**Six-axis industrial robot arm, 15 kg**

**Who needs it**
- Machine builders who load machines, handle parts, glue and weld. They build the arm into their own cells and add their own tools.

**Work it must do**
- Carry 15 kg at the tool, with the load's centre up to 150 mm ahead of the tool face and 120 mm off its axis.
- Carry a further 10 kg of the customer's equipment near the elbow.
- Reach 1,570 mm from the base axis to the wrist centre.
- Speeds: 152°/s on the base, shoulder and elbow axes; 284, 293 and 604°/s on the three wrist axes, from the elbow outward.
- Work all round its base with no dead angle. Bend the wrist at least 120° either way and roll the tool at least 300° either way.
- Repeat a position within ±0.2 mm.

**Safety**
- Every axis holds its load when power fails.
- If control is lost at full speed and load, the base, shoulder and elbow axes stop mechanically, without metal striking metal.

**Fitting in**
- Tool face to ISO 9409-1-50-7-M6.
- Anchored to a concrete floor, within 800 × 800 mm, mating plugs excluded.
- The arm weighs at most 300 kg without its floor fixing, and is lifted in by crane.
- Runs from our existing cabinet: six servo stages on a 560 V link, a 24 V supply, and axis positions read over RS-485.

**Environment and service**
- Workshop dust and splashes: IP 54 for drives, plugs and electronics.
- The wrist suffers first in a collision. It must come off in the cell without opening the other drives.
- Each axis can be set back to zero on site after a repair.

**Volume**
- 500 a year.

---

**What the shoulder has to hold**

The worst case is the arm stretched out level. The load's centre then lies 1.58 m from the shoulder: 15 × 9.81 × 1.58 = 233 N m. The 10 kg near the elbow, at up to 0.93 m, adds 91 N m. I estimate the arm's own moment at 500 N m: 37 kg at 0.25 m, 38 kg at 0.65 m and 14 kg at 1.2 m. The total is about 820 N m.

At the wrist bend the load sits √(290² + 120²) = 314 mm from the axis and gives 46 N m, or about 50 with the hand. The tool axis sees 15 × 9.81 × 0.12 = 18 N m.

**Where the 1,570 mm goes**

The shoulder stands 300 mm ahead of the base axis, the link arm is 650 long, and the wrist centre lies 600 along and 155 above the elbow: 300 + 650 + √(600² + 155²) = 1,570.

A forked link arm would need a second cheek and a second bearing at each end. I use one slab, 65 thick, on the right of the column, and bring the forearm back over the column's centre plane. The forearm then hangs only 68 mm from the middle of the shoulder reducer's bearings, so the reducer can be the joint.

A balancing spring is the other option. It loses because the drive gives 970 N m continuously against 820.

**Three heavy axes, each a motor and one reducer**

Base and shoulder each have a 10 N m motor and a 121:1 cycloidal reducer. That is 1,210 N m before losses, rated 970 and 2,200 at peak; 3,100 rpm gives 154°/s. The elbow has a 5 N m motor and 126:1, rated 410 N m against a need of about 255, and 3,200 rpm gives 152°/s. The input gears sit on the motor shafts, so motor and reducer seats are finished in one clamping, true to 0.05.

Twelve M10 screws hold the link arm on a 116 circle. At 40 kN each and a friction of 0.15 they carry 12 × 40 × 0.15 × 58 = 4,180 N m. A bare head would press 377 MPa into the aluminium; hard washers bring that to about 185. Untreated A356 stands hardly more, so the link arm must be heat-treated to T6.

**Turning past a full circle**

The stop dog under the column, with its pads, needs 45° to either side. Against a fixed lug 30° wide, only about 240° of travel would remain. So the lug slides: the dog pushes a steel block along a curved track in the base, and the axis turns ±185°.

**Three drives into a slim wrist**

Motors in the wrist would be simple, but each weighs 2.5 kg. Two of them moved from behind the elbow to the wrist centre would add 2 × 2.5 × 9.81 × 0.82 = 40 N m at the shoulder, and their cables would have to survive ±350° of roll.

All three motors therefore stand behind the elbow and drive nested shafts of 30, 20 and 10 mm, the outer two by toothed belts and the inner one directly. A hollow 80:1 strain wave gear turns the wrist, a second one bends it, and a 50:1 gear turns the tool. They are rated 63, 63 and 25 N m, against about 53, 50 and 18. No cable enters the wrist.

Each shaft parts at a tongue and slot with 0.03 to 0.11 mm of play, so the wrist pulls off as one unit. Behind the 50:1 gear that play is 1.6 minutes of arc at most, or 0.06 mm at 120 mm radius.

**Two belts round a corner**

From the forearm line, two 9 mm belts turn onto the bend axis over idlers, with a quarter twist. The shorter twist is 59 mm long, 6.5 belt widths. The usual twenty widths would push the cheek 120 mm further out, which is too bulky for loading machines. For now I draw the short twist, take polyurethane belts with aramid cords, flange every pulley and idler on both sides, and treat the belts as wear parts. The tool belt pulls only 1.12 N m / 17.5 mm = 64 N at peak torque, before losses.

**Stopping a runaway**

Polyurethane blocks on steel dogs take the blow. Squeezed to half, they absorb an estimated 800, 700 and 150 J on base, shoulder and elbow, against 545, 530 and 115 J. A motor that still drives adds 2,200 N m over 13°, or 500 J, at the base, and likewise about 580 J at the shoulder and 105 J at the elbow: too much for all three, so larger pads or a sure cut-off before the stop are needed. The elbow dog stands with its foot in a pocket, so the walls carry the force and one screw merely keeps it in. Brakes in all six motors hold without power: at the shoulder, 18 × 121 = 2,180 N m.

At the base the loose block must not meet the iron end of its track bare. A polyurethane pad there with the area of the dog's, 30 × 40, would need a track 48 deep, whose wall would touch the rolling conduit. But the block weighs only 1.4 kg and the dog's own pads take the arm's energy, so a hard pad will do: glass-fibre laminate, 16 high, screwed into each end of the track. At 33 kN the block presses on it with 33,000 / (22.6 × 16) = 91 MPa, or 103 beside its screw hole, and such laminate stands over 200. Its rounded back is worse off: only 8.6 mm of it lies flat on the iron, which makes 33,000 / (8.6 × 16) = 240 MPa. Once it has given by just under 0.1 mm, the corners bear too, and on 11 mm it is 33,000 / (11 × 16) = 188 MPa. That leaves too little in hand: the back's corners, now 8 in radius, must match the track's 7.5. The track is 4° longer at each end for it, which keeps the ±185°.

**Castings at 500 a year**

Column, link arm, forearm and wrist housings are hollow, with bosses on many sides. Cored sand castings in A356 suit that shape and volume; welding would mean many joints and distortion before machining. Iron, at 2.7 times the density, would use up the shoulder's margin, so only the base, which stands still, is iron. The castings have about 1° of draft and 3 mm of stock on most machined faces, and get no heat treatment yet.

The link arm is weakest just below the elbow, where it is solid, 71 × 64, less the 26 × 36 pocket of the elbow dog. If the full 2,200 N m reached it, bending would be 2.2 × 10⁶ × 37 / (1.85 × 10⁶) = 44 MPa. The elbow's stop, 27 kN at 112 mm, makes that 60, against a yield point of about 85 as cast; fatigue at the pocket has still to be worked out.

The 10 and 20 mm shafts are 16MnCr5, hardened and ground where needle rollers run on them. Pulleys are turned from C45. Cable covers and brackets are laser-cut sheet, folded where needed.

**Cables that roll**

The base axis's motor and reducer occupy the centre, so the harness lies in the ring-shaped room round the reducer's pedestal. Power and signal leads have a conduit each, and these roll on radii of 128 and 121 mm as the column turns. A 54 mm hose then follows the link arm through two sliding guides to the elbow. A board at the back of the base reads the six resolvers and sends the angles over RS-485.

**Building and mending it**

The harness is clamped in the base and fed up through the deck, then the column is lowered on. Shoulder reducer, motors, link arm, forearm and wrist follow; forearm and wrist are built on the bench. Sixteen M6 screws and a dowel hold the wrist. For zeroing, each axis has a sprung pin that drops into a V notch on the neighbouring link.

**Check against the brief**

- Payload and extra 10 kg: met on drive torque, with 18% in hand at the shoulder. The reducer bearings' tilting loads, about 1,270 N m at the base and 125 N m at the wrist roll, need the suppliers' confirmation.
- Reach: met, 1,570 mm.
- Speeds: met by motor speed and ratio, the tool motor needing 604 × 50 / 6 = 5,033 of its 6,000 rpm; loaded cycles to be tested.
- Travel: met, with 370° at the base, ±135° bend and ±350° roll.
- Repeatability: to be tested.
- Holding without power: met by brake torque. On the wrist axes it acts through the belts, which must be intact: if the bend belt snaps, the load drops. Before release, both twisted belts must be run to failure at full load, and the service interval set well inside the shortest life.
- Mechanical stops: missed with the motor still driving, otherwise to be tested for energy. "No metal on metal" at the ends of the base's track rests on the laminate pads, and isn't shown yet. The test must also show that the sliding block doesn't tip up against the deck, 1 mm above it: the dog pushes 35 mm higher than the laminate holds, and over the block's length of 100 that lifts with 33 × 35 / 100 = 11.6 kN. The dog's polyurethane holds the block down if its friction is at least 0.35. Conduit grease could spoil that, so the block needs a plastic top. The laminate pads must come out of the test without cracks, above all at their rounded backs. Wrist roll and tool roll have software limits only. The wrist bend's small buffers suit slow jogging; a full-speed crash there costs a wrist.
- Tool face: met, with seven M6 threads on a 50 mm circle.
- Floor space: met, on a 710 mm disc; the data socket reaches about 5 mm past it. The anchors' load under the stops' blows isn't worked out yet.
- Mass: met, at a specified 228 kg, plus 66 kg for the disc. My estimates link by link add up to about 258 kg, still within 300, so the arm is to be weighed. Three M12 eyebolt threads serve the crane; the lift is to be tested.
- Cabinet: met in voltages and signals; its currents (up to 20 A peak a stage, 4.5 A at 24 V) are to be confirmed.
- IP 54: to be tested on drives, plugs and board. The cable ways are open.
- Wrist exchange and zeroing: met. That the wrist gives way first in a collision is to be tested.
- 500 a year: suited to these processes; not costed.

The weakest spot is the short belt twist. Those belts are inspected and changed at each service. If they don't last that long, the cheek must move out.

design.py (build123d, millimetres) builds the pieces and their assembly, and ends with product, the parts list, where each made piece names the folder of its shop programs. Part 1 of 6:

FILE: design.py
"""Six-axis industrial arm: 15 kg payload, 1570 mm reach, one-sided link arm and belt-driven in-line wrist.

Each casting is drawn in the frame of its link: x forward, y to the left, z up, the origin on its axis.
"""
import functools
import math
from collections import namedtuple

from build123d import *


FORE, BACK, LEFT, RIGHT, UP, DOWN = (1, 0, 0), (-1, 0, 0), (0, 1, 0), (0, -1, 0), (0, 0, 1), (0, 0, -1)
ORIGIN = (0, 0, 0)

# kind: drill, blind (drilled, with its point), tap, fine (a fine thread), ream, mill (a round pocket), seat (a fit) or gland (a fit that an O-ring enters).
# way: out of the face. over: metal cleared above it.
Holes = namedtuple("Holes", "kind spots way d depth over", defaults=[0])
Facing = namedtuple("Facing", "at way size over corner", defaults=[12])
Notch = namedtuple("Notch", "at way run")
# Steps of (diameter, up to z), outside and inside.
Turned = namedtuple("Turned", "start outside inside", defaults=[()])
Shaft = namedtuple("Shaft", "blank keys dog", defaults=[None])
Key = namedtuple("Key", "width length sunk")
Pulley = namedtuple("Pulley", "teeth hub bores set_screw", defaults=[None])
# A dog on the radius r, which reaches half to either side; its pads are (width, height, length).
Stop = namedtuple("Stop", "r height half pad")
Conduit = namedtuple("Conduit", "d bundle clamp hole at")
# A flange rises from the line a to b, with the face on its left; its corners and holes are (along, height).
Sheet = namedtuple("Sheet", "t corners holes flanges windows", defaults=[(), ()])
Flange = namedtuple("Flange", "a b corners holes", defaults=[()])
Ring = namedtuple("Ring", "t d bore holes")
Servo = namedtuple("Servo", "square length flange spigot circle screw shaft shaft_length cap")
Cycloid = namedtuple("Cycloid", "output body flange levels output_circle output_screw case_circle case_screw motor_face ratio")
Wave = namedtuple("Wave", "case pilot height output face case_circle output_circle flexspline hub ratio")


def facing(at, way):
    """The plane at a point whose normal is way."""
    return Plane(at, x_dir=LEFT if way[0] else FORE, z_dir=way)


def polar(r, angle, about=(0, 0)):
    return about[0] + r * math.cos(math.radians(angle)), about[1] + r * math.sin(math.radians(angle))


def circle(at, way, d, count, start=None, step=None):
    """Points on a pitch circle, half a pitch off the axes unless start says otherwise."""
    start = 180 / count if start is None else start
    return [tuple(facing(at, way).from_local_coords(polar(d / 2, start + k * (step or 360 / count)))) for k in range(count)]


def shifted(spots, way, by):
    return [tuple(Vector(p) + Vector(way) * by) for p in spots]


def slanted(angle):
    """The direction that rises from forward by angle."""
    x, z = polar(1, angle)
    return x, 0, z


def box(u0, u1, v0, v1, r=0):
    return [(u, v, r) if r else (u, v) for u, v in ((u0, v0), (u1, v0), (u1, v1), (u0, v1))]


def both_sides(half):
    return half + [(-c[0], *c[1:]) for c in reversed(half) if c[0]]


# ---------------------------------------------------------------- axes
SHOULDER_X, SHOULDER_Z, LINK_LENGTH, ELBOW_OFFSET, FOREARM_LENGTH, FLANGE_X = 300, 675, 650, 155, 600, 140
SHOULDER = (SHOULDER_X, SHOULDER_Z)
# From link arm upright and forearm level; forward and downward are positive.
POSE = {"A1": 8, "A2": -39, "A3": 18, "A4": -17, "A5": -13, "A6": 0}
TRAVEL = {"A1": (-185, 185), "A2": (-55, 115), "A3": (-210, 70), "A4": (-350, 350), "A5": (-135, 135), "A6": (-350, 350)}
ZERO = {"A1": 0, "A2": -45, "A3": -80, "A4": 0, "A5": 0, "A6": 0}  # where the pin of each gauge finds its notch

# ---------------------------------------------------------------- shop standards
DRAFT, STOCK, LEAD_IN, PLAY, O_RING, SET_SCREW = 1.2, 3, 0.5, 0.04, 2.5, 4
# On the diameter: the middle of k5 and K6 at a ball bearing (all of clearance C3), of M6 where its outer ring turns, of N6 at a needle cup; the play in a hub or pilot.
PRESS, TURNING_PRESS, CUP_PRESS, SLIP = 0.004, 0.012, 0.016, 0.02
GLAND_LEAD, GLAND_ANGLE = 1.8, 30
GASKET_T, GASKET_GAP = 1, 0.85  # as cut, and as squeezed
PITCH = {3: 0.5, 4: 0.7, 5: 0.8, 6: 1, 8: 1.25, 10: 1.5, 12: 1.75, 16: 2}
FINE = {8: 1, 10: 1, 18: 1.5, 20: 1, 23: 1}
CLEAR = {3: 3.4, 4: 4.5, 5: 5.5, 6: 6.6, 8: 9, 10: 11, 12: 14, 16: 18}
CAP_HEAD = {3: (5.5, 2.5), 4: (7, 3), 5: (8.5, 4), 6: (10, 5), 8: (13, 6), 10: (16, 8)}  # ISO 4762: head, key
BUTTON_HEAD = {3: (5.7, 2), 4: (7.6, 2.5), 5: (9.5, 3), 6: (10.5, 4)}  # ISO 7380
HEX_HEAD = {10: (16, 6.4), 12: (18, 7.5), 16: (24, 10)}  # ISO 4017: across flats, height
WASHERS = {5: (10, 5.3, 1), 8: (16, 8.4, 1.6), 10: (20, 10.5, 2), 16: (30, 17, 3)}  # ISO 7089, 300 HV
SMALL_KEY, KEY_GAP = Key(3, 10, 1.8), 0.2
KEYS = {10: SMALL_KEY, 12: Key(4, 12, 2.5), 14: Key(5, 22, 3), 20: SMALL_KEY, 30: SMALL_KEY}  # DIN 6885 A, by shaft; the thin tubes take the small one

# ---------------------------------------------------------------- bought drives
MAIN_MOTOR = Servo(155, 228, 14, 130, 165, 10, 32, 58, 44)  # flanges to IEC 72-1
ELBOW_MOTOR = Servo(126, 200, 12, 110, 130, 8, 24, 50, 16)
WRIST_MOTOR = Servo(76, 138, 8, 60, 75, 5, 14, 30, 16)
SOCKET_D, SOCKET_H, SOCKET_BACK, SOCKET_Y, PLUG_LENGTH = 23, 14, 34, 15, 42
MAIN_GEAR = Cycloid(160, 200, 244, (14, 40, 62, 90), 116, 10, 222, 10, 170, 121)
ELBOW_GEAR = Cycloid(120, 136, 164, (12, 28, 44, 66), 100, 8, 150, 6, 150, 126)
# An input gear is pushed home on its motor shaft and held there by a set screw over the key. Its nose runs clear of the output, and the oil drains past it.
INPUT_NOSE_D, INPUT_FLOOR, INPUT_GAP, INPUT_HUB_WALL, MOTOR_KEY_H = 28, 20, 1.5, 9, 3
INPUT_SCREW, INPUT_SCREW_Z = 6, 30
WRIST_GEAR = Wave(110, 90, 26, 86, 32, 100, 74, 62, 44, 80)
HAND_GEAR = Wave(90, 70, 24, 66, 30, 80, 50, 50, 20, 50)
WAVE_FLANGE, WAVE_NOSE, WAVE_BORE, WAVE_CIRCLE = 8, 8, 30, 37
O_RINGS = {"Main reducer": MAIN_GEAR.body - 4, "Main spigot": MAIN_MOTOR.spigot - 4, "Elbow reducer": ELBOW_GEAR.body - 4, "Elbow spigot": ELBOW_MOTOR.spigot - 4, "Flange": 29}
BEARINGS = {"6000": (10, 26, 8), "6001": (12, 28, 8), "6004": (20, 42, 12), "6006": (30, 55, 13), "6804": (20, 32, 7)}
NEEDLES = {"HK1010": (10, 14, 10), "HK2010": (20, 26, 10)}
MITRE_MODULE, MITRE_TEETH, MITRE_Z, MITRE_HUB, MITRE_BORE, MITRE_KEY, MITRE_SCREW = 1.5, 20, (10.5, 28), 24, 12, 21, 23
OUTPUT_DOWEL, TAIL, OIL_HOSE_D = (8, 20), (7, 4.5, 16), 11  # the tail of a hose fitting: outside, bore, length


def dowel_slot(gear, centre, way):
    """A reducer's dowel stands in a radial slot: it clocks the link, and leaves the centring to the spigot"""
    d, depth = OUTPUT_DOWEL[0], OUTPUT_DOWEL[1] / 2 + 1
    return Facing(shifted(circle(centre, way, gear.output_circle, 1, 0), way, -depth)[0], way, (d + 3, d + PLAY), depth + LEAD_IN, 3.5)


# ---------------------------------------------------------------- zeroing gauges
# A dial or probe is screwed onto the cartridge and pushes its sprung pin onto a land of the next link. The axis is at zero where the pin sinks deepest into the notch.
GAUGE_REACH, LONG_REACH, GAUGE_LIFT, NOTCH_DEPTH, NOTCH_RUN = 22, 44, 2.5, 1.5, 3
GAUGE, GAUGE_FLATS = Turned(-8, [(8, -2), (6.5, 0), (14, 10), (8.5, 12), (10, 18)]), 12
GAUGE_PIN_D, GAUGE_PIN_TOP, GAUGE_TIP, GAUGE_BUSH, GAUGE_CLIP = 3, 22.5, (0.6, 2), (6, 4), (1.9, 4.5, 0.5)
GAUGE_SPRING_WIRE, GAUGE_SPRING_D, GAUGE_SPRING_COILS, GAUGE_SPRING_FREE, GAUGE_SPRING_FITTED = 0.4, 4.4, 8, 16, 12.5
GAUGE_TOP, GAUGE_STROKE = GAUGE.outside[-1][1], GAUGE_LIFT + NOTCH_DEPTH - GAUGE_TIP[0] / 2
CLIP_Z = GAUGE_TOP - GAUGE_BUSH[1] - GAUGE_CLIP[2]
SPRING_Z = CLIP_Z - GAUGE_SPRING_FITTED
GAUGE_CUTS = {
    **{f"flat {k}": Facing((0, s * (GAUGE_FLATS / 2 + 3), 3), UP, (22, 6), 7, 0) for k, s in ((1, 1), (2, -1))},
    "bush seat": Holes("ream", [(0, 0, GAUGE_TOP)], UP, *GAUGE_BUSH),
    "spring room": Holes("mill", [(0, 0, GAUGE_TOP)], UP, GAUGE_BUSH[0] - 0.2, GAUGE_TOP - SPRING_Z),
    "pin guide": Holes("ream", [(0, 0, SPRING_Z)], UP, GAUGE_PIN_D + SLIP, SPRING_Z - GAUGE.start + 1),
}


def gauge_seat(axis, spot, way, wall):
    return {f"{axis} gauge thread": Holes("fine", [spot], way, GAUGE.outside[0][0], 10), f"{axis} pin way": Holes("drill", [spot], way, GAUGE_PIN_D + 1, wall)}


# ---------------------------------------------------------------- end stops
# A steel dog carries a polyurethane pad of 95 Shore A (shear modulus 12 MPa at least) at each end. Stretched out, loaded and at full speed, with rotor and weight,
# A1 brings 545 J, A2 530 J and A3 115 J. Squeezed to half, their pads take 800, 700 and 150 J; they stop the axes within 13, 15 and 6 degrees, with 33, 37 and 27 kN.
A1_STOP, A2_STOP, A3_STOP = Stop(190, 42, 45, (30, 40, 100)), Stop(143, 52, 45, (26, 48, 84)), Stop(112, 28, 9, (36, 28, 25))
PAD_SCREWS, PAD_SEAT, BUFFER_SEAT = (-10, 10), 8, 4.5
DOG_SCREW, DOG_GRIP, DOG_DOWEL, OVERRUN = 23, 22, (16, 32), 1
# The A3 dog stands with a foot in a pocket of the link arm, whose walls take the blow; one screw keeps it in.
A3_DOG_ANGLE, DOG_FOOT_R, DOG_FOOT_W, DOG_FOOT_H, FOOT_SCREW_R, FOOT_GRIP = -86, (76, 138), 26, 36, 85, 28


def pad_slant(stop):
    """Half the angle that a pad spans."""
    return math.degrees(math.asin(stop.pad[2] / 2 / stop.r))


def dog_reach(stop):
    """The angle from the middle of a dog to what stops it, at the end of the axis' travel."""
    return math.degrees(stop.half / stop.r) + 2 * pad_slant(stop) + OVERRUN


def dog_screws(stop):
    return [polar(stop.r, s * math.degrees(DOG_SCREW / stop.r)) for s in (-1, 1)]


def pad_planes(stop):
    end = math.degrees(stop.half / stop.r)
    return [Plane((*polar(stop.r, s * end), stop.height - stop.pad[1] / 2), x_dir=UP, z_dir=(*polar(1, s * (end + pad_slant(stop) + 90)), 0)) for s in (-1, 1)]


def dog_holes(stop):
    return {"counterbores": Holes("mill", [(*p, DOG_GRIP) for p in dog_screws(stop)], UP, 17, 0, stop.height - DOG_GRIP),
            "screw holes": Holes("drill", [(*p, 0) for p in dog_screws(stop)], DOWN, CLEAR[10], DOG_GRIP + 1),
            "dowel hole": Holes("ream", [(stop.r, 0, 0)], DOWN, DOG_DOWEL[0], DOG_DOWEL[1] / 2)}


def pad_threads(stop):
    return {f"pad threads {k}": Holes("tap", shifted([tuple(end.origin)], UP, PAD_SCREWS[0]) + shifted([tuple(end.origin)], UP, PAD_SCREWS[1]), tuple(end.z_dir), 5, 9)
            for k, end in enumerate(pad_planes(stop), 1)}


BUFFER_THREADS = {f"buffer thread {k}": Holes("tap", [tuple(end.origin)], tuple(end.z_dir), 4, 6.6) for k, end in enumerate(pad_planes(A3_STOP), 1)}
ELBOW_DOG_HOLES = {"counterbore": Holes("mill", [(FOOT_SCREW_R, 0, A3_STOP.height)], DOWN, 11, DOG_FOOT_H - FOOT_GRIP),
                   "screw hole": Holes("drill", [(FOOT_SCREW_R, 0, A3_STOP.height + DOG_FOOT_H)], UP, CLEAR[6], FOOT_GRIP + 1)}

# ---------------------------------------------------------------- floor disc and base
DISC_D, DISC_T, DISC_BORE = 710, 30, 380
FOOT_D, FOOT_T, FOOT_CIRCLE, DRUM_D, DRUM_H, BASE_WALL = 536, 20, 492, 442, 374, 6  # the foot runs on inside as the floor that carries the pedestal
DRUM_STEPS, DRUM_STEP = (81, 136), 1
BOX_X, BOX_W, BOX_H, BOX_WINDOW = -274, 264, 292, (100, 50, 256)
DECK_Z = DRUM_H + 4
A1_FACE = DECK_Z - MAIN_GEAR.levels[2]
SPIGOT = 5
PEDESTAL_D, PEDESTAL_FOOT, PEDESTAL_TOP = (156, 178), (276, 290), 22  # a cone
TRACK_R, TRACK_Z, TRACK_CORNER, STOP_ANGLE = (178, 203), (313, 333), 7.5, 15
GUSSETS, GUSSET_T, GUSSET_H = 7, 8, 40  # under the track
TRACK_ANGLE = TRAVEL["A1"][1] - 180 + dog_reach(A1_STOP) + 2 * STOP_ANGLE
# A hard pad beyond each end of that angle keeps the sliding stop off the iron; the dog's pads take the blow
TRACK_PAD_ANGLE, TRACK_PAD_H = 4, 16
TRACK_PAD_HOLES = {"screw hole": Holes("drill", [(*polar(sum(TRACK_R) / 2, TRACK_PAD_ANGLE / 2), TRACK_PAD_H)], UP, CLEAR[4], TRACK_PAD_H + 1)}
CLAMP_W, CLAMP_T, CLAMP_SCREWS = 86, 20, 70
# The power leads fill 49 % of a conduit NW 36, the signal leads 41 % of one NW 23. Each has its clamps in the base and its hole in the deck
POWER, SIGNAL = Conduit(42.5, 32, 54, 46, (10, -149)), Conduit(28.5, 17, 40, 40, (-46, -142))
STACK_SEAT = SIGNAL.clamp - 6
FLOOR_CLAMP_R, FLOOR_CLAMP_ANGLES = 198, (175, 185)
PANEL_Z, PANEL_SIZE = 153, (244, 244)
PANEL_SCREWS = [(u, v) for u in (-111, 111) for v in (-95, 95)]
FOOT_BOLTS = circle((0, 0, FOOT_T), UP, FOOT_CIRCLE, 4)
DISC_HOLES = {
    "anchor holes": Holes("drill", circle(ORIGIN, UP, 630, 6), UP, CLEAR[12], DISC_T + 1),
    "foot threads": Holes("tap", shifted(FOOT_BOLTS, DOWN, FOOT_T), UP, 16, DISC_T + 4),
    "earth thread": Holes("tap", [(300, 8, 0)], UP, 10, 20),
}
BASE_CUTS = {
    "sole": Facing((-4, 0, 0), DOWN, (580, 550), 6),
    "foot holes": Holes("drill", shifted(FOOT_BOLTS, DOWN, FOOT_T), DOWN, CLEAR[16], FOOT_T + 1),
    "clamp threads": Holes("tap", [(*polar(FLOOR_CLAMP_R + s * CLAMP_SCREWS / 2, a), 0) for a in FLOOR_CLAMP_ANGLES for s in (-1, 1)], DOWN, 5, FOOT_T + 2),
    "A1 screw lands": Holes("mill", circle((0, 0, A1_FACE - PEDESTAL_TOP), DOWN, MAIN_GEAR.output_circle, 12), DOWN, 26, 0, STOCK + 2),
    "foot lands": Holes("drill", shifted(FOOT_BOLTS, DOWN, STOCK), UP, 36, 0, STOCK + 2),
    "A1 output seat": Holes("seat", [(0, 0, A1_FACE + SPIGOT)], UP, MAIN_GEAR.output, SPIGOT, 1),
    "A1 output holes": Holes("drill", circle((0, 0, A1_FACE), UP, MAIN_GEAR.output_circle, 12), UP, CLEAR[10], PEDESTAL_TOP + 1),
    "A1 dowel slot": dowel_slot(MAIN_GEAR, (0, 0, A1_FACE), UP),
    "drain hole": Holes("mill", [(0, 0, A1_FACE)], UP, 28, PEDESTAL_TOP + STOCK + 1),
    "panel face": Facing((BOX_X, 0, BOX_H / 2), BACK, (BOX_W + 20, BOX_H + 30), 12),
}
TOOLING_SPOTS = [(*polar(FOOT_CIRCLE / 2, s * a), 0) for a in (15, 75, 120) for s in (-1, 1)]
BASE_TOOLING = {"tooling recesses": Holes("blind", TOOLING_SPOTS, DOWN, 20, 3, STOCK), "tooling holes": Holes("drill", TOOLING_SPOTS, DOWN, 7, FOOT_T + 1, STOCK)}
BASE_HOLES = {"panel threads": Holes("tap", [(BOX_X, u, PANEL_Z + v) for u, v in PANEL_SCREWS], BACK, 6, 12),
              "drain hose hole": Holes("drill", [(-122, 60, 60)], BACK, 16, 24, 8),
              "track pad threads": Holes("tap", [(*polar(sum(TRACK_R) / 2, s * (TRACK_ANGLE + TRACK_PAD_ANGLE / 2)), TRACK_Z[0]) for s in (1, -1)], UP, 4, 11)}
# On the panel
INLET_AT, INLET_SIZE, INLET_SCREWS = (-76, 0), (43, 140, 29), [(u, v) for u in (-16, 16) for v in (-65, 65)]
CASE_AT, CASE_SIZE, CASE_WALL, CASE_POST, CASE_ENTRY, ENTRY_D = (44, 24), (160, 116, 54), 5, 15, (0, 34), 26
CASE_SCREWS = [(u, v) for u in (-36, 36) for v in (-40, 40)]
LID_SCREWS = [(u, v) for u in (-71, 71) for v in (-49, 49)]
BOARD_SIZE, BOARD_AT = (120, 66, 1.6), (0, -14, 13)
BOARD_SCREWS = [(u, v) for u in (-52, 52) for v in (-27, 16)]
RESOLVER_PORTS, DATA_PORT = [(19 * k - 47.5, 27) for k in range(6)], (-36, -27)
EARTH_AT, DRAIN_AT = (20, -75), (-76, -92)
CONNECTOR_PANEL = Sheet(6, box(-PANEL_SIZE[0] / 2, PANEL_SIZE[0] / 2, -PANEL_SIZE[1] / 2, PANEL_SIZE[1] / 2, 8),
                        [*[(*p, CLEAR[6]) for p in PANEL_SCREWS], (CASE_AT[0] + CASE_ENTRY[0], CASE_AT[1] + CASE_ENTRY[1], ENTRY_D)],
                        windows=[box(INLET_AT[0] - 17.5, INLET_AT[0] + 17.5, -56, 56, 3)])
PANEL_HOLES = {
    "inlet threads": Holes("tap", [(INLET_AT[0] + u, v, CONNECTOR_PANEL.t) for u, v in INLET_SCREWS], UP, 4, 8),
    "box threads": Holes("tap", [(CASE_AT[0] + u, CASE_AT[1] + v, CONNECTOR_PANEL.t) for u, v in CASE_SCREWS], UP, 4, 8),
    "earth thread": Holes("tap", [(*EARTH_AT, CONNECTOR_PANEL.t)], UP, 6, 9),
    "drain thread": Holes("fine", [(*DRAIN_AT, CONNECTOR_PANEL.t)], UP, 10, 9),
}
RESOLVER_BOX_CUTS = {
    "back": Facing(ORIGIN, DOWN, (CASE_SIZE[0] + 20, CASE_SIZE[1] + 20), 4),
    "rim": Facing((0, 0, CASE_SIZE[2]), UP, (CASE_SIZE[0] + 20, CASE_SIZE[1] + 20), 5),
    "cable entry": Holes("mill", [(*CASE_ENTRY, 0)], DOWN, ENTRY_D, CASE_WALL + 1),
    "mounting holes": Holes("drill", [(*p, 0) for p in CASE_SCREWS], DOWN, CLEAR[4], CASE_WALL + 1),
    "board pads": Holes("mill", [(u, v + BOARD_AT[1], BOARD_AT[2]) for u, v in BOARD_SCREWS], UP, 13, 0, 3),
    "board threads": Holes("tap", [(u, v + BOARD_AT[1], 0) for u, v in BOARD_SCREWS], DOWN, 3, BOARD_AT[2] + 1),
    "lid threads": Holes("tap", [(*p, CASE_SIZE[2]) for p in LID_SCREWS], UP, 4, 9),
}
RESOLVER_LID = Sheet(3, box(-CASE_SIZE[0] / 2, CASE_SIZE[0] / 2, -CASE_SIZE[1] / 2, CASE_SIZE[1] / 2, 9), [(*p, CLEAR[4]) for p in LID_SCREWS])
LID_HOLES = {"socket thread": Holes("fine", [(-40, -32, RESOLVER_LID.t)], UP, 20, 6)}

# ---------------------------------------------------------------- rotating column
DECK_T, DECK_STOCK, DECK_EDGE = 18, 5.8, 5
DECK_PLAN = [(233, 0), (227, -252, 8), (-138, -252, 30), (-222, -100, 90), (-225, 0), (-220, 224, 200), (85, 224, 200), (230, 100, 10)]
TRAY_Y, TRAY_RIDGE, TRAY_NOSE, TRAY_BACK = -243, (48, 526), (205, 449), (-114, 468)
TRAY_SIDE = [(TRAY_BACK[0] - 14, DECK_Z + 8), (TRAY_NOSE[0] + 14, DECK_Z + 8), (TRAY_NOSE[0], 404, 8), (*TRAY_NOSE, 10), (*TRAY_RIDGE, 14), (*TRAY_BACK, 12), (TRAY_BACK[0], 404, 8)]
TRAY_ROOM = [(-82, 402, 6), (174, 402, 6), (174, 448, 6), (66, 501, 6), (46, 488, 10), (22, 501, 6), (-82, 464, 6)]
TRAY_SCREWS = [(-95, 428), (46, 505), (186, 420)]
TRAY_COVER = Sheet(2, [(-107, 402, 3), (198, 402, 3), (198, 444, 4), (47, 518, 7), (-107, 463, 5)], [(*p, CLEAR[5]) for p in TRAY_SCREWS])
TRAY_SLOPE = 26
HOSE_WAY = slanted(90 - TRAY_SLOPE)
HOSE_AT = shifted(shifted([(TRAY_NOSE[0], -203, TRAY_NOSE[1])], slanted(180 - TRAY_SLOPE), 62), HOSE_WAY, -6)[0]
HOSE_D, HOSE_FLANGE = 54, (100, 66, 4, 82)
SHOULDER_R, SHOULDER_Y, NECK_ANGLES = 168, (-100, 58), (-53, 180)
NECK_FOOT = [(100, DECK_Z + 8), (226, DECK_Z + 8), (236, 416)]
NECK_TOE = [(212, DECK_Z - 4), (240, DECK_Z - 4), (240, 394, 10), (226, 411), (212, 411)]
COLUMN_RIB = [(-60, 410), (170, 410), (170, 590), (-15, 540, 70), (-60, 490, 20)]
COLUMN_WALL = 11
COLUMN_WINDOW = (205, 490, 76)
A1_MOTOR_Z = A1_FACE + MAIN_GEAR.motor_face
A1_BOSS = [(0, DECK_Z + 8), (150, DECK_Z + 8), (128, 402, 8), (128, 420, 20), (118, 445, 20), (118, A1_MOTOR_Z + 6), (0, A1_MOTOR_Z + 6)]
LINK_Y = (-180, -115)
HUB_FACE = LINK_Y[1] - SPIGOT
A2_SEAT, A2_MOTOR_Y = HUB_FACE + MAIN_GEAR.levels[2], HUB_FACE + MAIN_GEAR.motor_face
LUG_ANGLE, LUG_Y = 12, LINK_Y[1] + 3  # the lugs of A2 and A3 reach to the link arm, and cover their pads
A2_LUGS = [90 - end - math.copysign(dog_reach(A2_STOP) + LUG_ANGLE, end) for end in TRAVEL["A2"]]
DECK_WALL, SPOUT = TRAY_ROOM[0][1] - DECK_Z, 14
A1_GAUGE_AT, A1_VENT_AT, OIL_PORT_R = (*polar(211.5, 120), DECK_Z + 17), (50, -103, 446), 91
A1_LAND = shifted([A1_GAUGE_AT], DOWN, GAUGE_REACH)
BASE_CUTS |= {"A1 gauge land": Holes("mill", A1_LAND, UP, 24, 0, 2), "A1 notch": Notch(A1_LAND[0], UP, (*A1_GAUGE_AT[:2], 0))}
A2_GAUGE_Y, A2_GAUGE_WAY, A2_LAND_R = -82, slanted(90 - ZERO["A2"]), math.hypot(*polar(A2_STOP.pad[0] / 2, pad_slant(A2_STOP), (A2_STOP.r, 0)))
A2_GAUGE_AT = shifted([(SHOULDER_X, A2_GAUGE_Y, SHOULDER_Z)], A2_GAUGE_WAY, A2_LAND_R + GAUGE_REACH)[0]
STOP_FACE_Y = LINK_Y[1] - 1
A2_NOTCH = {"A2 notch": Notch((A2_LAND_R, 0, A2_GAUGE_Y - STOP_FACE_Y), FORE, UP)}
# Three eyebolts DIN 580 M12 are screwed in to hoist the folded arm, two in the deck and one in the shoulder
DECK_EYES, EYE_ANGLE = [(-160, -165, DECK_Z + 17), (-95, 135, DECK_Z + 17)], 52
EYE_WAY = slanted(EYE_ANGLE)
SHOULDER_EYE = shifted([(SHOULDER_X, 0, SHOULDER_Z)], EYE_WAY, SHOULDER_R - 2.5)[0]
COLUMN_CUTS = {
    "underside": Facing((4, -14, DECK_Z), DOWN, (490, 500), 6),
    "A1 reducer seat": Holes("gland", [(0, 0, DECK_Z)], DOWN, MAIN_GEAR.body, 29),
    "A1 reducer threads": Holes("tap", circle((0, 0, DECK_Z), DOWN, MAIN_GEAR.case_circle, 12), DOWN, 10, 21),
    **{f"{name} hole": Holes("mill", [(*conduit.at, DECK_Z)], DOWN, conduit.hole, DECK_WALL + 2) for name, conduit in (("power", POWER), ("signal", SIGNAL))},
    "dog threads": Holes("tap", [(-x, y, DECK_Z) for x, y in dog_screws(A1_STOP)], DOWN, 10, 26),
    "dog dowel hole": Holes("ream", [(-A1_STOP.r, 0, DECK_Z)], DOWN, DOG_DOWEL[0], 24),
    "tray face": Facing((45, TRAY_Y, 470), RIGHT, (380, 140), 6),
    "tray threads": Holes("tap", [(x, TRAY_Y, z) for x, z in TRAY_SCREWS], RIGHT, 5, 10),
    "A2 reducer face": Holes("mill", [(SHOULDER_X, A2_SEAT, SHOULDER_Z)], RIGHT, MAIN_GEAR.flange + 4, 0, 4),
    "A2 reducer seat": Holes("gland", [(SHOULDER_X, A2_SEAT, SHOULDER_Z)], RIGHT, MAIN_GEAR.body, 29),
    "A2 reducer threads": Holes("tap", circle((SHOULDER_X, A2_SEAT, SHOULDER_Z), RIGHT, MAIN_GEAR.case_circle, 12), RIGHT, 10, 21),
    "A2 motor face": Holes("mill", [(SHOULDER_X, A2_MOTOR_Y, SHOULDER_Z)], LEFT, 208, 0, 9),
    "A2 motor seat": Holes("gland", [(SHOULDER_X, A2_MOTOR_Y, SHOULDER_Z)], LEFT, MAIN_MOTOR.spigot, 9),
    "A2 motor threads": Holes("tap", circle((SHOULDER_X, A2_MOTOR_Y, SHOULDER_Z), LEFT, MAIN_MOTOR.circle, 4), LEFT, 10, 19),
    "A2 oil holes": Holes("fine", [(SHOULDER_X, A2_MOTOR_Y, SHOULDER_Z + s * OIL_PORT_R) for s in (1, -1)], LEFT, 10, 30),
    "A1 vent face": Holes("mill", [A1_VENT_AT], RIGHT, 22, 0, 13),
    "A1 vent hole": Holes("fine", [A1_VENT_AT], RIGHT, 10, 27),
    "A1 oil face": Holes("mill", [(0, 116, 438)], LEFT, 28, 0, 12),
    "A1 oil hole": Holes("fine", [(0, 116, 438)], LEFT, 18, 24),
    "A1 motor face": Facing((0, 0, A1_MOTOR_Z), UP, (160, 160), 4),
    "A1 motor seat": Holes("gland", [(0, 0, A1_MOTOR_Z)], UP, MAIN_MOTOR.spigot, 9),
    "A1 motor threads": Holes("tap", circle((0, 0, A1_MOTOR_Z), UP, MAIN_MOTOR.circle, 4), UP, 10, 19),
    "earth face": Holes("mill", [(-150, 70, DECK_Z + 16)], UP, 22, 0, 7),
    "A1 gauge face": Holes("mill", [A1_GAUGE_AT], UP, 22, 0, 6),
    **gauge_seat("A1", A1_GAUGE_AT, UP, 18),
    "earth thread": Holes("tap", [(-150, 70, DECK_Z + 16)], UP, 6, 18),
    "deck eye faces": Holes("drill", DECK_EYES, UP, 31, 0, 6),
    "deck eye threads": Holes("tap", [(x, y, DECK_Z) for x, y, _ in DECK_EYES], DOWN, 12, 25),
    "shoulder eye face": Holes("drill", [SHOULDER_EYE], EYE_WAY, 31, 0, 4),
    "shoulder eye thread": Holes("tap", [SHOULDER_EYE], EYE_WAY, 12, 23),
    "breather face": Holes("mill", [(5, -205, 502)], UP, 22, 0, 10),
    "breather thread": Holes("fine", [(5, -205, 502)], UP, 10, 12),
    "hose face": Facing(HOSE_AT, HOSE_WAY, (HOSE_FLANGE[1] + 4, HOSE_FLANGE[0] + 4), 4),
    "hose hole": Holes("mill", [HOSE_AT], HOSE_WAY, HOSE_D + 2, 14),
    "hose threads": Holes("tap", circle(HOSE_AT, HOSE_WAY, HOSE_FLANGE[3], 2), HOSE_WAY, 5, 10),
    "A2 gauge face": Holes("mill", [A2_GAUGE_AT], A2_GAUGE_WAY, 22, 0, 4),
    **gauge_seat("A2", A2_GAUGE_AT, A2_GAUGE_WAY, 21),
}
COLUMN_TOOLING = {f"{name} tooling holes": Holes("drill", [(x, y, z) for x, _, z in circle((SHOULDER_X, 0, SHOULDER_Z), RIGHT, 280, 4, 60)], way, 8, 17)
                  for name, y, way in (("right", A2_SEAT - STOCK, RIGHT), ("left", SHOULDER_Y[1], LEFT))}

# ---------------------------------------------------------------- link arm
HEAD_R, TAIL_R, TAIL_ANGLES, LINK_WALL = 76, 210, (-135, -37), 13
LINK_MID, LINK_T = sum(LINK_Y) / 2, LINK_Y[1] - LINK_Y[0]
LINK_HALF, LINK_TAPER = 88, 5.3  # half width on the A2 axis, and the slope of each flank
LINK_PADS, HUB_BORES = [(40, 94), (468, 552)], (86, 76)
LINK_ROOM, LINK_WINDOWS, WINDOW_D = (166, 500), (250, 430), 40
# The hose is fast on the column only. A2 draws it 30 down through two guides, and the leads that leave its free end have that to spare
CLAMP_Z, GUIDE_D, GUIDE_H, GUIDE_SEAT = (200, 436), HOSE_D + 3, 66, 38
HOSE_Y = LINK_Y[0] - GUIDE_H / 2
COVER_Y, COVER_Z, COVER_T, COVER_LAP = -272, (46, 456), 2.5, -126
FRONT_SCREWS, REAR_SCREWS, PLATE_SPAN, SIGHT_HOLE = (124, 188, 385), (80, 180), (114, 198), (228, 36, 46)


def link_half(z):
    return LINK_HALF - z * math.tan(math.radians(LINK_TAPER))


FLANK = (COVER_Z[1] - COVER_Z[0]) / math.cos(math.radians(LINK_TAPER))
FOLD = [polar(-COVER_T, LINK_TAPER, (link_half(z), z)) for z in COVER_Z]
LAP, NOTCH, SCREW_LINE = COVER_LAP - COVER_Y, (52, 94), LINK_MID - COVER_Y
CABLE_COVER = Sheet(COVER_T, both_sides([(0, 118, 62), (62, FOLD[0][1]), FOLD[0], FOLD[1]]), [], [
    Flange(FOLD[0], FOLD[1], [(FLANK, NOTCH[1], 4), (195, LAP - 8, 20), (NOTCH[0], LAP - 8, 4), (*NOTCH, 4), (0, NOTCH[1], 4)],
           [(s, SCREW_LINE, 5) for s in REAR_SCREWS]),  # the rear leg tapers to clear the punch
    Flange((-FOLD[1][0], FOLD[1][1]), (-FOLD[0][0], FOLD[0][1]), [(FLANK, NOTCH[1], 4), (FLANK - NOTCH[0], NOTCH[1], 4), (FLANK - NOTCH[0], LAP, 4), (0, LAP, 4)],
           [*[(FLANK - s, SCREW_LINE, 5) for s in FRONT_SCREWS], *[(FLANK - s, 16, 3.2) for s in FRONT_SCREWS[:2]], (FLANK - SIGHT_HOLE[0], *SIGHT_HOLE[1:])])])
RATING_PLATE = Sheet(1, box(7, SCREW_LINE + 9, *PLATE_SPAN, 2), [(h, s, d) for s in FRONT_SCREWS[:2] for h, d in ((16, 3.2), (SCREW_LINE, 5))])
FRONT_WAY, REAR_WAY = slanted(LINK_TAPER), slanted(180 - LINK_TAPER)


def on_flank(sign, along, y=LINK_MID):
    return shifted([(sign * link_half(COVER_Z[0]), y, COVER_Z[0])], slanted(90 + sign * LINK_TAPER), along)[0]


A3_GAUGE_R = 154  # beyond the dog, so that no blow reaches the notch
A3_LAND = (0, LINK_Y[1] + 1, LINK_LENGTH - A3_GAUGE_R)
# Fitted bolts through these hold the casting on its fixture
LINK_TOOLING = {"tooling holes": Holes("ream", [(s * x, LINK_Y[0], z) for x, z in ((55, 100), (36, 315), (22, 465)) for s in (-1, 1)], RIGHT, 8, LINK_T + 1)}
LINK_CUTS = {
    "A2 seat": Holes("seat", [(0, LINK_Y[1], 0)], LEFT, MAIN_GEAR.output, SPIGOT, 4),
    "A3 seat": Holes("seat", [(0, LINK_Y[1], LINK_LENGTH)], LEFT, ELBOW_GEAR.output, SPIGOT, 4),
    "A2 bore": Holes("mill", [(0, HUB_FACE, 0)], LEFT, HUB_BORES[0], LINK_T - SPIGOT + LEAD_IN),
    "A3 bore": Holes("mill", [(0, HUB_FACE, LINK_LENGTH)], LEFT, HUB_BORES[1], LINK_T - SPIGOT + LEAD_IN),
    "A2 holes": Holes("drill", circle((0, HUB_FACE, 0), LEFT, MAIN_GEAR.output_circle, 12), LEFT, CLEAR[10], LINK_T - SPIGOT - 3),
    "A3 holes": Holes("drill", circle((0, HUB_FACE, LINK_LENGTH), LEFT, ELBOW_GEAR.output_circle, 12), LEFT, CLEAR[8], LINK_T - SPIGOT - 3),
    "A2 dowel slot": dowel_slot(MAIN_GEAR, (0, HUB_FACE, 0), LEFT),
    "A3 dowel slot": dowel_slot(ELBOW_GEAR, (0, HUB_FACE, LINK_LENGTH), LEFT),
    "dog face": Facing((0, STOP_FACE_Y, A2_STOP.r - 3), LEFT, (120, 44), 2),
    "dog threads": Holes("tap", [(y, STOP_FACE_Y, x) for x, y in dog_screws(A2_STOP)], LEFT, 10, 20),
    "dog dowel hole": Holes("ream", [(0, STOP_FACE_Y, A2_STOP.r)], LEFT, DOG_DOWEL[0], DOG_DOWEL[1] / 2 + 1),
    "buffer face": Facing((0, STOP_FACE_Y, LINK_LENGTH - A3_STOP.r + 3), LEFT, (110, 48), 2),
    "elbow dog thread": Holes("tap", shifted([(0, STOP_FACE_Y - DOG_FOOT_H, LINK_LENGTH)], slanted(A3_DOG_ANGLE), FOOT_SCREW_R), LEFT, 6, 14),
    "A3 gauge land": Holes("mill", [A3_LAND], LEFT, 24, 0, 3),
    "A3 notch": Notch(A3_LAND, LEFT, UP),
    "gate land": Facing((0, LINK_MID, 1 - TAIL_R), DOWN, (80, 90), 4),
    "core holes": Holes("mill", [(0, LINK_Y[1], z) for z in LINK_WINDOWS], LEFT, WINDOW_D, LINK_WALL + 1, 1),
    "A2 counterbores": Holes("mill", circle((0, LINK_Y[0] + 7, 0), RIGHT, MAIN_GEAR.output_circle, 12), RIGHT, 23, 0, 8),
    "A3 counterbores": Holes("mill", circle((0, LINK_Y[0] + 10, LINK_LENGTH), RIGHT, ELBOW_GEAR.output_circle, 12), RIGHT, 18, 0, 11),
    "clamp threads": Holes("tap", [(s * CLAMP_SCREWS / 2, LINK_Y[0], z) for z in CLAMP_Z for s in (-1, 1)], RIGHT, 5, 9),
}
LINK_HOLES = {
    "front threads": Holes("tap", [on_flank(1, s) for s in FRONT_SCREWS], FRONT_WAY, 4, 9, 1),
    "rear threads": Holes("tap", [on_flank(-1, s) for s in REAR_SCREWS], REAR_WAY, 4, 9, 1),
}

# ---------------------------------------------------------------- forearm
TUBE_R, TUBE_X, TUBE_WALL, WRIST_FLANGE_R, WRIST_CIRCLE, WRIST_PILOT = 56, (-140, 150), 9, 76, 134, 100
A3_SEAT, A3_MOTOR_Y = HUB_FACE + ELBOW_GEAR.levels[2], HUB_FACE + ELBOW_GEAR.motor_face
BARREL_D, BARREL_Y = (185, 194), (-108, -42)
POST_X, POST_Y, POST_Z, POST_GAP_Z = (-128, 137), 33, 248, (220, 232)
GEAR_CASE_X = -78
GEAR_CASE_RIM = [(0, 22), (86, 24, 26), (86, 110, 30), (62, 140, 20), (62, 213, 42), (0, 215)]
GEAR_CASE_BODY = [(0, 28), (82, 30, 30), (82, 102, 30), (48, 160), (0, 162)]
GEAR_CASE_ROOM = [(75, 38, 30), (75, 98, 25), (46, 140, 20), (46, 202, 45)]
WEB_SIDE, WEB_Y = [(-100, 40), (-40, -20), (60, -20), (104, 60, 20), (104, 84, 6), (140, 88), (140, 140), (-100, 140)], 20
BAR_X, BAR_Z, BAR_Y, BAR_SCREWS = 110, 53, (-246, 28), [(-80, 39), (-12, 39), (-12, 67)]
LEAD_HOLE, LEAD_SLOT = (88, BAR_Z, 30), 12  # the leads are laid in, with their plugs on, through a slot that the cable bar shuts
LEAD_MOUTH = (98, -90, 45)  # here the leads give way to the link arm


def lug_face(end):
    """The inner and outer corner of the face that stops the A3 buffer at one end of the travel, with the degree that the draft takes off it."""
    way = math.copysign(1, end)
    angle = end + A3_DOG_ANGLE + way * (dog_reach(A3_STOP) - 1)
    return [polar(u, angle - way * pad_slant(A3_STOP), polar(A3_STOP.r, angle)) for u in (-30, A3_STOP.pad[0] / 2 + 2)]


(HORN_ROOT, HORN_TIP), (HEEL_ROOT, HEEL_TIP) = map(lug_face, TRAVEL["A3"])
LUG_SIDE = [HEEL_ROOT, (*HEEL_TIP, 4), (HEEL_TIP[0], 29, 4), (BAR_X + 4, 29), (BAR_X + 4, 73, 6), (*HORN_TIP, 4), HORN_ROOT]
BUTTRESS_SIDE, BUTTRESS_Y = [(30, 76), (60, 50), (HORN_TIP[0], 50), (HORN_TIP[0], HORN_TIP[1] - 3), (70, HORN_TIP[1] - 3, 10)], -84
BRACE_SIDE, BRACE_Y = [(76, -46), (124, 4), (76, 10)], 10
BARREL_BOSSES = [polar(88, a) for a in (-45, -135)]
A3_GAUGE_ANGLE, A3_EAR_Y = ZERO["A3"] - 90, -84
A3_GAUGE_AT = shifted([(0, A3_LAND[1] + LONG_REACH, 0)], slanted(A3_GAUGE_ANGLE), A3_GAUGE_R)[0]
LEDGE_SIDE, LEDGE_Y = [(80, -14), (128, 4), (128, 20), (80, 20)], -66
REAR_BEARING_X, FRONT_BEARING_X, PILOT_LENGTH = -89, 120, 15
REAR_RETAINER_D, REAR_RETAINER_CIRCLE = (80, 49), 68
REAR_RETAINER = Ring(2, *REAR_RETAINER_D, [(x, y, CLEAR[5]) for x, y, _ in circle(ORIGIN, UP, REAR_RETAINER_CIRCLE, 4)])
BELT_CENTRES, BELT_ANGLE = 95, 27
A4_MOTOR_AT, A5_MOTOR_AT = (polar(BELT_CENTRES, -90 + s * BELT_ANGLE, (0, ELBOW_OFFSET)) for s in (-1, 1))
# A belt motor goes in 3 nearer the tube, where its belt is slack, and is drawn back to tension it; its holes leave 0.8 either way.
SPIGOT_ROOMS = [polar(BELT_CENTRES - 1, -90 + s * BELT_ANGLE, (0, ELBOW_OFFSET)) for s in (-1, 1)]
# Through a window in each side a finger lays the belt on and tries its tension, and a straight key reaches the set screw of the A4 tube
BELT_WINDOW, BELT_WINDOW_D, BELT_WINDOW_WALL = (-109, 80, 80), 32, 5
BELT_WINDOWS = {name: ((BELT_WINDOW[0], way[1] * BELT_WINDOW[1], BELT_WINDOW[2]), way) for name, way in (("A4", RIGHT), ("A5", LEFT))}
PLATE_T, SPACER_T, SPACER_PILOT = 12, 25, 50
SPACER_SPIGOT = (SPACER_PILOT - SLIP, 3)
PLATE_SCREWS = both_sides([(24, 31), (72, 114), (54, 160), (24, 206)])
PLATE_DOWELS = [(-49, 190), (80, 70)]
# A dowel in the wrist face stands in a radial slot of the A4 housing, which carries the A4 notch: the wrist goes on one way only
WRIST_DOWEL, WRIST_DOWEL_OUT = (6, 16), 6
FOREARM_CUTS = {
    "A3 motor face": Facing((28, A3_MOTOR_Y, -1), LEFT, (210, 198), 5),
    "rest of the motor face": Facing((-85, A3_MOTOR_Y, -25), LEFT, (46, 104), 5),
    "A3 motor seat": Holes("gland", [(0, A3_MOTOR_Y, 0)], LEFT, ELBOW_MOTOR.spigot, 9),
    "A3 motor threads": Holes("tap", circle((0, A3_MOTOR_Y, 0), LEFT, ELBOW_MOTOR.circle, 4), LEFT, 8, 16),
    "oil holes": Holes("fine", [(0, A3_MOTOR_Y, 76), (-76, A3_MOTOR_Y, 0)], LEFT, 10, 26),  # the rear one drains with the forearm upright
    "guard threads": Holes("tap", [(74, A3_MOTOR_Y, 0), (0, A3_MOTOR_Y, -74)], LEFT, 5, 11),
    "lead hole": Holes("drill", [(LEAD_HOLE[0], A3_MOTOR_Y, LEAD_HOLE[1])], LEFT, LEAD_HOLE[2], A3_MOTOR_Y - LUG_Y + 2),
    "A3 gauge face": Holes("drill", [A3_GAUGE_AT], LEFT, 32, 0, 1 - A3_GAUGE_AT[1]),
    **gauge_seat("A3", A3_GAUGE_AT, LEFT, 15),
    "lead mouth": Holes("mill", [LEAD_MOUTH], RIGHT, 38, 0, LEAD_MOUTH[1] - LUG_Y + 1),
    "A3 reducer room": Holes("mill", [(0, A3_SEAT, 0)], RIGHT, ELBOW_GEAR.flange + 3, 0, 37),
    "A3 reducer seat": Holes("gland", [(0, A3_SEAT, 0)], RIGHT, ELBOW_GEAR.body, 25),
    "A3 reducer threads": Holes("tap", circle((0, A3_SEAT, 0), RIGHT, ELBOW_GEAR.case_circle, 12), RIGHT, 6, 16),
    "wrist face": Facing((TUBE_X[1], 0, 167), FORE, (180, 184), 6),
    "wrist pilot": Holes("seat", [(TUBE_X[1], 0, ELBOW_OFFSET)], FORE, WRIST_PILOT, PILOT_LENGTH + 1),
    "front bearing seat": Holes("seat", [(TUBE_X[1] - PILOT_LENGTH - 1, 0, ELBOW_OFFSET)], FORE, BEARINGS["6006"][1] - PRESS, TUBE_X[1] - PILOT_LENGTH - FRONT_BEARING_X),
    "wrist threads": Holes("tap", circle((TUBE_X[1], 0, ELBOW_OFFSET), FORE, WRIST_CIRCLE, 16), FORE, 6, 19),
    "wrist dowel hole": Holes("ream", [(TUBE_X[1], 0, ELBOW_OFFSET + WRIST_CIRCLE / 2)], FORE, WRIST_DOWEL[0] - SLIP, WRIST_DOWEL[1] - WRIST_DOWEL_OUT),
    "bar face": Facing((BAR_X, -42, 55), FORE, (178, 46), 6),
    "lead slot": Facing((LEAD_HOLE[0] + 12, -42, BAR_Z), FORE, (170, LEAD_SLOT), BAR_X - LEAD_HOLE[0] - 12, 0),
    "bar threads": Holes("tap", [(BAR_X, *p) for p in BAR_SCREWS], FORE, 6, 9.6),
    "rear face": Facing((TUBE_X[0], 0, 138), BACK, (200, 260), 6),
    "rear bearing face": Holes("mill", [(REAR_BEARING_X, 0, ELBOW_OFFSET)], BACK, REAR_RETAINER.d + 1, 0, 4),
    "rear bearing seat": Holes("seat", [(REAR_BEARING_X, 0, ELBOW_OFFSET)], BACK, BEARINGS["6006"][1] - PRESS, BEARINGS["6006"][2]),
    "retainer threads": Holes("tap", circle((REAR_BEARING_X, 0, ELBOW_OFFSET), BACK, REAR_RETAINER_CIRCLE, 4), BACK, 5, 12),
    "plate threads": Holes("tap", [(TUBE_X[0], *p) for p in PLATE_SCREWS], BACK, 4, 10),
    "dowel holes": Holes("ream", [(TUBE_X[0], *p) for p in PLATE_DOWELS], BACK, 5, 8),
    "post holes": Holes("drill", [(TUBE_X[0], s * 42, 226) for s in (-1, 1)], BACK, 5, 26),
    "post tops": Facing((4, 0, POST_Z), UP, (320, 110), 6),
    **{f"post gap {k + 1}": Facing((x, 0, z), UP, (60, 2 * POST_Y - 22), POST_Z - z) for k, (x, z) in enumerate(zip(POST_X, POST_GAP_Z))},
    "post threads": Holes("tap", [(x, s * POST_Y, POST_Z) for x in POST_X for s in (-1, 1)], UP, 8, 14),
    **{f"{name} window face": Holes("mill", [spot], way, BELT_WINDOW_D + 7, 0, 7) for name, (spot, way) in BELT_WINDOWS.items()},
    **{f"{name} belt window": Holes("mill", [spot], way, BELT_WINDOW_D, 10) for name, (spot, way) in BELT_WINDOWS.items()},
}
# The motor plate lies on z = 0 with its gear side; x is the forearm's right, y its height.
MOTOR_PLATE_CUTS = {
    "pulley holes": Holes("mill", [(-y, z, PLATE_T) for y, z in (A4_MOTOR_AT, A5_MOTOR_AT)], UP, 58, PLATE_T + 0.5),
    "spigot rooms": Holes("mill", [(-y, z, PLATE_T) for y, z in SPIGOT_ROOMS], UP, WRIST_MOTOR.spigot + 4, 3),
    "pilot": Holes("seat", [(0, ELBOW_OFFSET, PLATE_T)], UP, SPACER_PILOT, PLATE_T + 0.5),
    "motor threads": Holes("tap", [p for y, z in (A4_MOTOR_AT, A5_MOTOR_AT, (0, ELBOW_OFFSET)) for p in circle((-y, z, PLATE_T), UP, WRIST_MOTOR.circle, 4)], UP, 5, PLATE_T + 2),
    "counterbores": Holes("mill", [(*p, 7.5) for p in PLATE_SCREWS], UP, 8, 0, 5),
    "screw holes": Holes("drill", [(*p, 7.5) for p in PLATE_SCREWS], UP, CLEAR[4], 8.5),
    "dowel holes": Holes("ream", [(-y, z, PLATE_T) for y, z in PLATE_DOWELS], UP, 5, PLATE_T + 1),
}

SPACER_CUTS = {
    "bore": Holes("mill", [(0, 0, SPACER_T)], UP, 36, SPACER_T + 4),
    "motor seat": Holes("seat", [(0, 0, SPACER_T)], UP, WRIST_MOTOR.spigot, 4),
    "screw holes": Holes("drill", circle((0, 0, SPACER_T), UP, WRIST_MOTOR.circle, 4), UP, CLEAR[5], SPACER_T + 1),
}
# The cable bar lies along x, which is the forearm's y; its short tab passes outside the hose.
CABLE_BAR = Sheet(6, [(BAR_Y[0] + 12, -20), (-100, -20), (-80, -29), (BAR_Y[1], -29), (BAR_Y[1], 20), (BAR_Y[0] + 12, 20)], [],
                  [Flange((BAR_Y[0] + 12, 20), (BAR_Y[0] + 12, -20), [(40, 32, 10), (0, 32, 10)])])
SENSOR_Y, SENSOR = -178, (18, 62)
BAR_HOLES = {"bracket threads": Holes("tap", [(SENSOR_Y + s, -12, 0) for s in (-14, 14)], DOWN, 4, 8),
             "screw holes": Holes("drill", [(y, BAR_Z - z, 0) for y, z in BAR_SCREWS], DOWN, CLEAR[6], CABLE_BAR.t + 1)}
SENSOR_BRACKET = Sheet(3, box(-24, 24, 0, 20), [(s, 12, CLEAR[4]) for s in (-14, 14)], [Flange((-24, 0), (24, 0), [(48, 40, 4), (0, 40, 4)], [(24, 24, 18.5)])])
GUARD_IN, GUARD_OUT, GUARD_H = 66, 86, 44
MOTOR_GUARD = Sheet(2, [(GUARD_IN, -40), (GUARD_OUT, -40), (GUARD_OUT, GUARD_OUT - 3), (GUARD_OUT - 3, GUARD_OUT - 3), (GUARD_OUT - 3, GUARD_OUT), (-96, GUARD_OUT), (-96, GUARD_IN), (GUARD_IN, GUARD_IN, 6)],
                    [(x, -z, CLEAR[5]) for x, _, z in FOREARM_CUTS["guard threads"].spots],
                    [Flange((GUARD_OUT, -40), (GUARD_OUT, GUARD_OUT - 3), [(123, GUARD_H, 6), (0, 16, 3)]),
                     Flange((GUARD_OUT - 3, GUARD_OUT), (-96, GUARD_OUT), [(179, GUARD_H - 10, 6), (0, GUARD_H, 6)])])

# ---------------------------------------------------------------- wrist drive train
# Three nested shafts, sizes along the forearm. A tongue and slot in each lets the wrist come off whole: its pilot enters first, then one tongue after the other.
# Each flank is ground to 0.01 either way, so the play is 0.03 to 0.11: behind the gears, 1.6 minutes of arc at most on A6 and 0.5 on A4 and A5.
SPLIT, DOG_WIDTH, DOG_PLAY, DOG_BAND = TUBE_X[1], {30: 12, 20: 8, 10: 4}, 0.07, 0.01
DOG_END, FOREARM_NEEDLE, WRIST_NEEDLE = {30: SPLIT + 12, 20: SPLIT + 10, 10: SPLIT + 8}, 132, 179
A4_SEAT, WRIST_BEARING_X = 263, -233
A4_TUBE = Shaft(Turned(-102.5, [(30 - SLIP, REAR_BEARING_X), (30 + PRESS, REAR_BEARING_X + 13), (32, FRONT_BEARING_X), (30 + PRESS, FRONT_BEARING_X + 13), (30 - SLIP, DOG_END[30])],
                       [(24, FOREARM_NEEDLE), (26 - CUP_PRESS, DOG_END[30])]), [-96], "tongue")
A5_TUBE = Shaft(Turned(-133, [(20 - SLIP, -111.5), (20 + PRESS, -104.5), (22, FOREARM_NEEDLE - 2), (20, DOG_END[20])], [(13, FOREARM_NEEDLE), (14 - CUP_PRESS, DOG_END[20])]), [-117.5], "tongue")
A6_SHAFT = Shaft(Turned(-146, [(10 - SLIP, -134), (12, FOREARM_NEEDLE - 2), (10, DOG_END[10])]), [-140], "tongue")
COUPLING, COUPLING_SCREWS = Turned(-165, [(30, -134)], [(14, -146), (10, -134)]), (-156, -140)
A4_SLEEVE = Shaft(Turned(SPLIT, [(30, A4_SEAT - WAVE_NOSE - 6), (44, A4_SEAT - WAVE_NOSE), (WAVE_BORE - SLIP, A4_SEAT - 2)], [(26 - CUP_PRESS, WRIST_NEEDLE), (24, A4_SEAT - 2)]), [], "slot")
A5_WRIST_SHAFT = Shaft(Turned(SPLIT, [(20, WRIST_NEEDLE + 2), (22, FOREARM_LENGTH + WRIST_BEARING_X), (20 + PRESS, 379), (20 - SLIP, 396.5)], [(14 - CUP_PRESS, WRIST_NEEDLE), (13, 396.5)]), [388.5], "slot")
A6_WRIST_SHAFT = Shaft(Turned(SPLIT, [(10, WRIST_NEEDLE + 2), (12, 397.5), (10 + PRESS, 405.5), (10 - SLIP, 428)]), [415], "slot")
CROSS_SHAFT = Shaft(Turned(-93.5, [(10 - SLIP, -79), (10 + PRESS, -71), (14, 9), (MITRE_BORE, 62), (10 + PRESS, 70)]), [-86, MITRE_KEY])
CROSS_SHAFT_HOLES = {"end thread": Holes("tap", [(0, 0, CROSS_SHAFT.blank.start)], DOWN, 4, 9)}
SLEEVE_HOLES = {"screw holes": Holes("drill", circle((0, 0, A4_SEAT - WAVE_NOSE), UP, WAVE_CIRCLE, 4), UP, CLEAR[3], 7)}
WRIST_RETAINER_D, WRIST_RETAINER_CIRCLE = (64, 37), 54
WRIST_RETAINER = Ring(2, *WRIST_RETAINER_D, [(x, y, CLEAR[4]) for x, y, _ in circle(ORIGIN, UP, WRIST_RETAINER_CIRCLE, 4)])
# HTD 5M belts, 9 wide.
BELT_PITCH, BELT_W, BELT_T, PITCH_LINE, PULLEY_FACE, PULLEY_FLANGE = 5, 9, 1.7, 0.57, 11, 1.5
GROOVE_R, GROOVE_DEPTH, TOOTH_TIP_R = 1.6, 2.25, 0.45
A4_MOTOR_PULLEY = Pulley(30, [(26, 26.5)], [(14, None)], 8)
A5_MOTOR_PULLEY = Pulley(30, [(26, 12.5)], [(14, None)], 6)
A4_TUBE_PULLEY = Pulley(30, [(36, 1), (42, 17.5)], [(30, 15.5), (32 - TURNING_PRESS, None)], 7)
A5_TUBE_PULLEY = Pulley(30, [(23, 1), (27, 2.5), (30, 9)], [(20, None)], 5)
# A snap ring shuts the bearing of the A5 tube into the A4 tube pulley: groove, bore, thickness.
SNAP_RING, SNAP_GROOVE_W = (33.3, 28.7, 1.2), 1.3
SNAP_RING_Z = A4_TUBE_PULLEY.bores[0][1] + BEARINGS["6804"][2]
A5_INPUT_PULLEY = Pulley(40, [(26, 1), (32, 14)], [(20, 18.5), (26 - TURNING_PRESS, None)], 9.5)
A6_INPUT_PULLEY = Pulley(22, [(14, 2.5), (22, 17)], [(10, None)], 9.5)
A5_OUTPUT_PULLEY = Pulley(40, [(WAVE_BORE - SLIP, 3), (44, 7.5)], [(22, 12), (26 - TURNING_PRESS, None)])
A6_OUTPUT_PULLEY = Pulley(22, [(14, 2.5)], [(10, None)])
# The pulleys of the wrist belts have a second flange, screwed on; the large one also keeps the bearing in its pulley.
LARGE_FLANGE = Ring(PULLEY_FLANGE, 67, 22, [(x, y, CLEAR[3]) for x, y, _ in circle(ORIGIN, UP, 48, 4, 0)])
SMALL_FLANGE = Ring(PULLEY_FLANGE, 38, CLEAR[4], [(x, y, CLEAR[3]) for x, y, _ in circle(ORIGIN, UP, 20, 2)])


def pulley_length(pulley):
    return pulley.hub[-1][1] + PULLEY_FLANGE + PULLEY_FACE
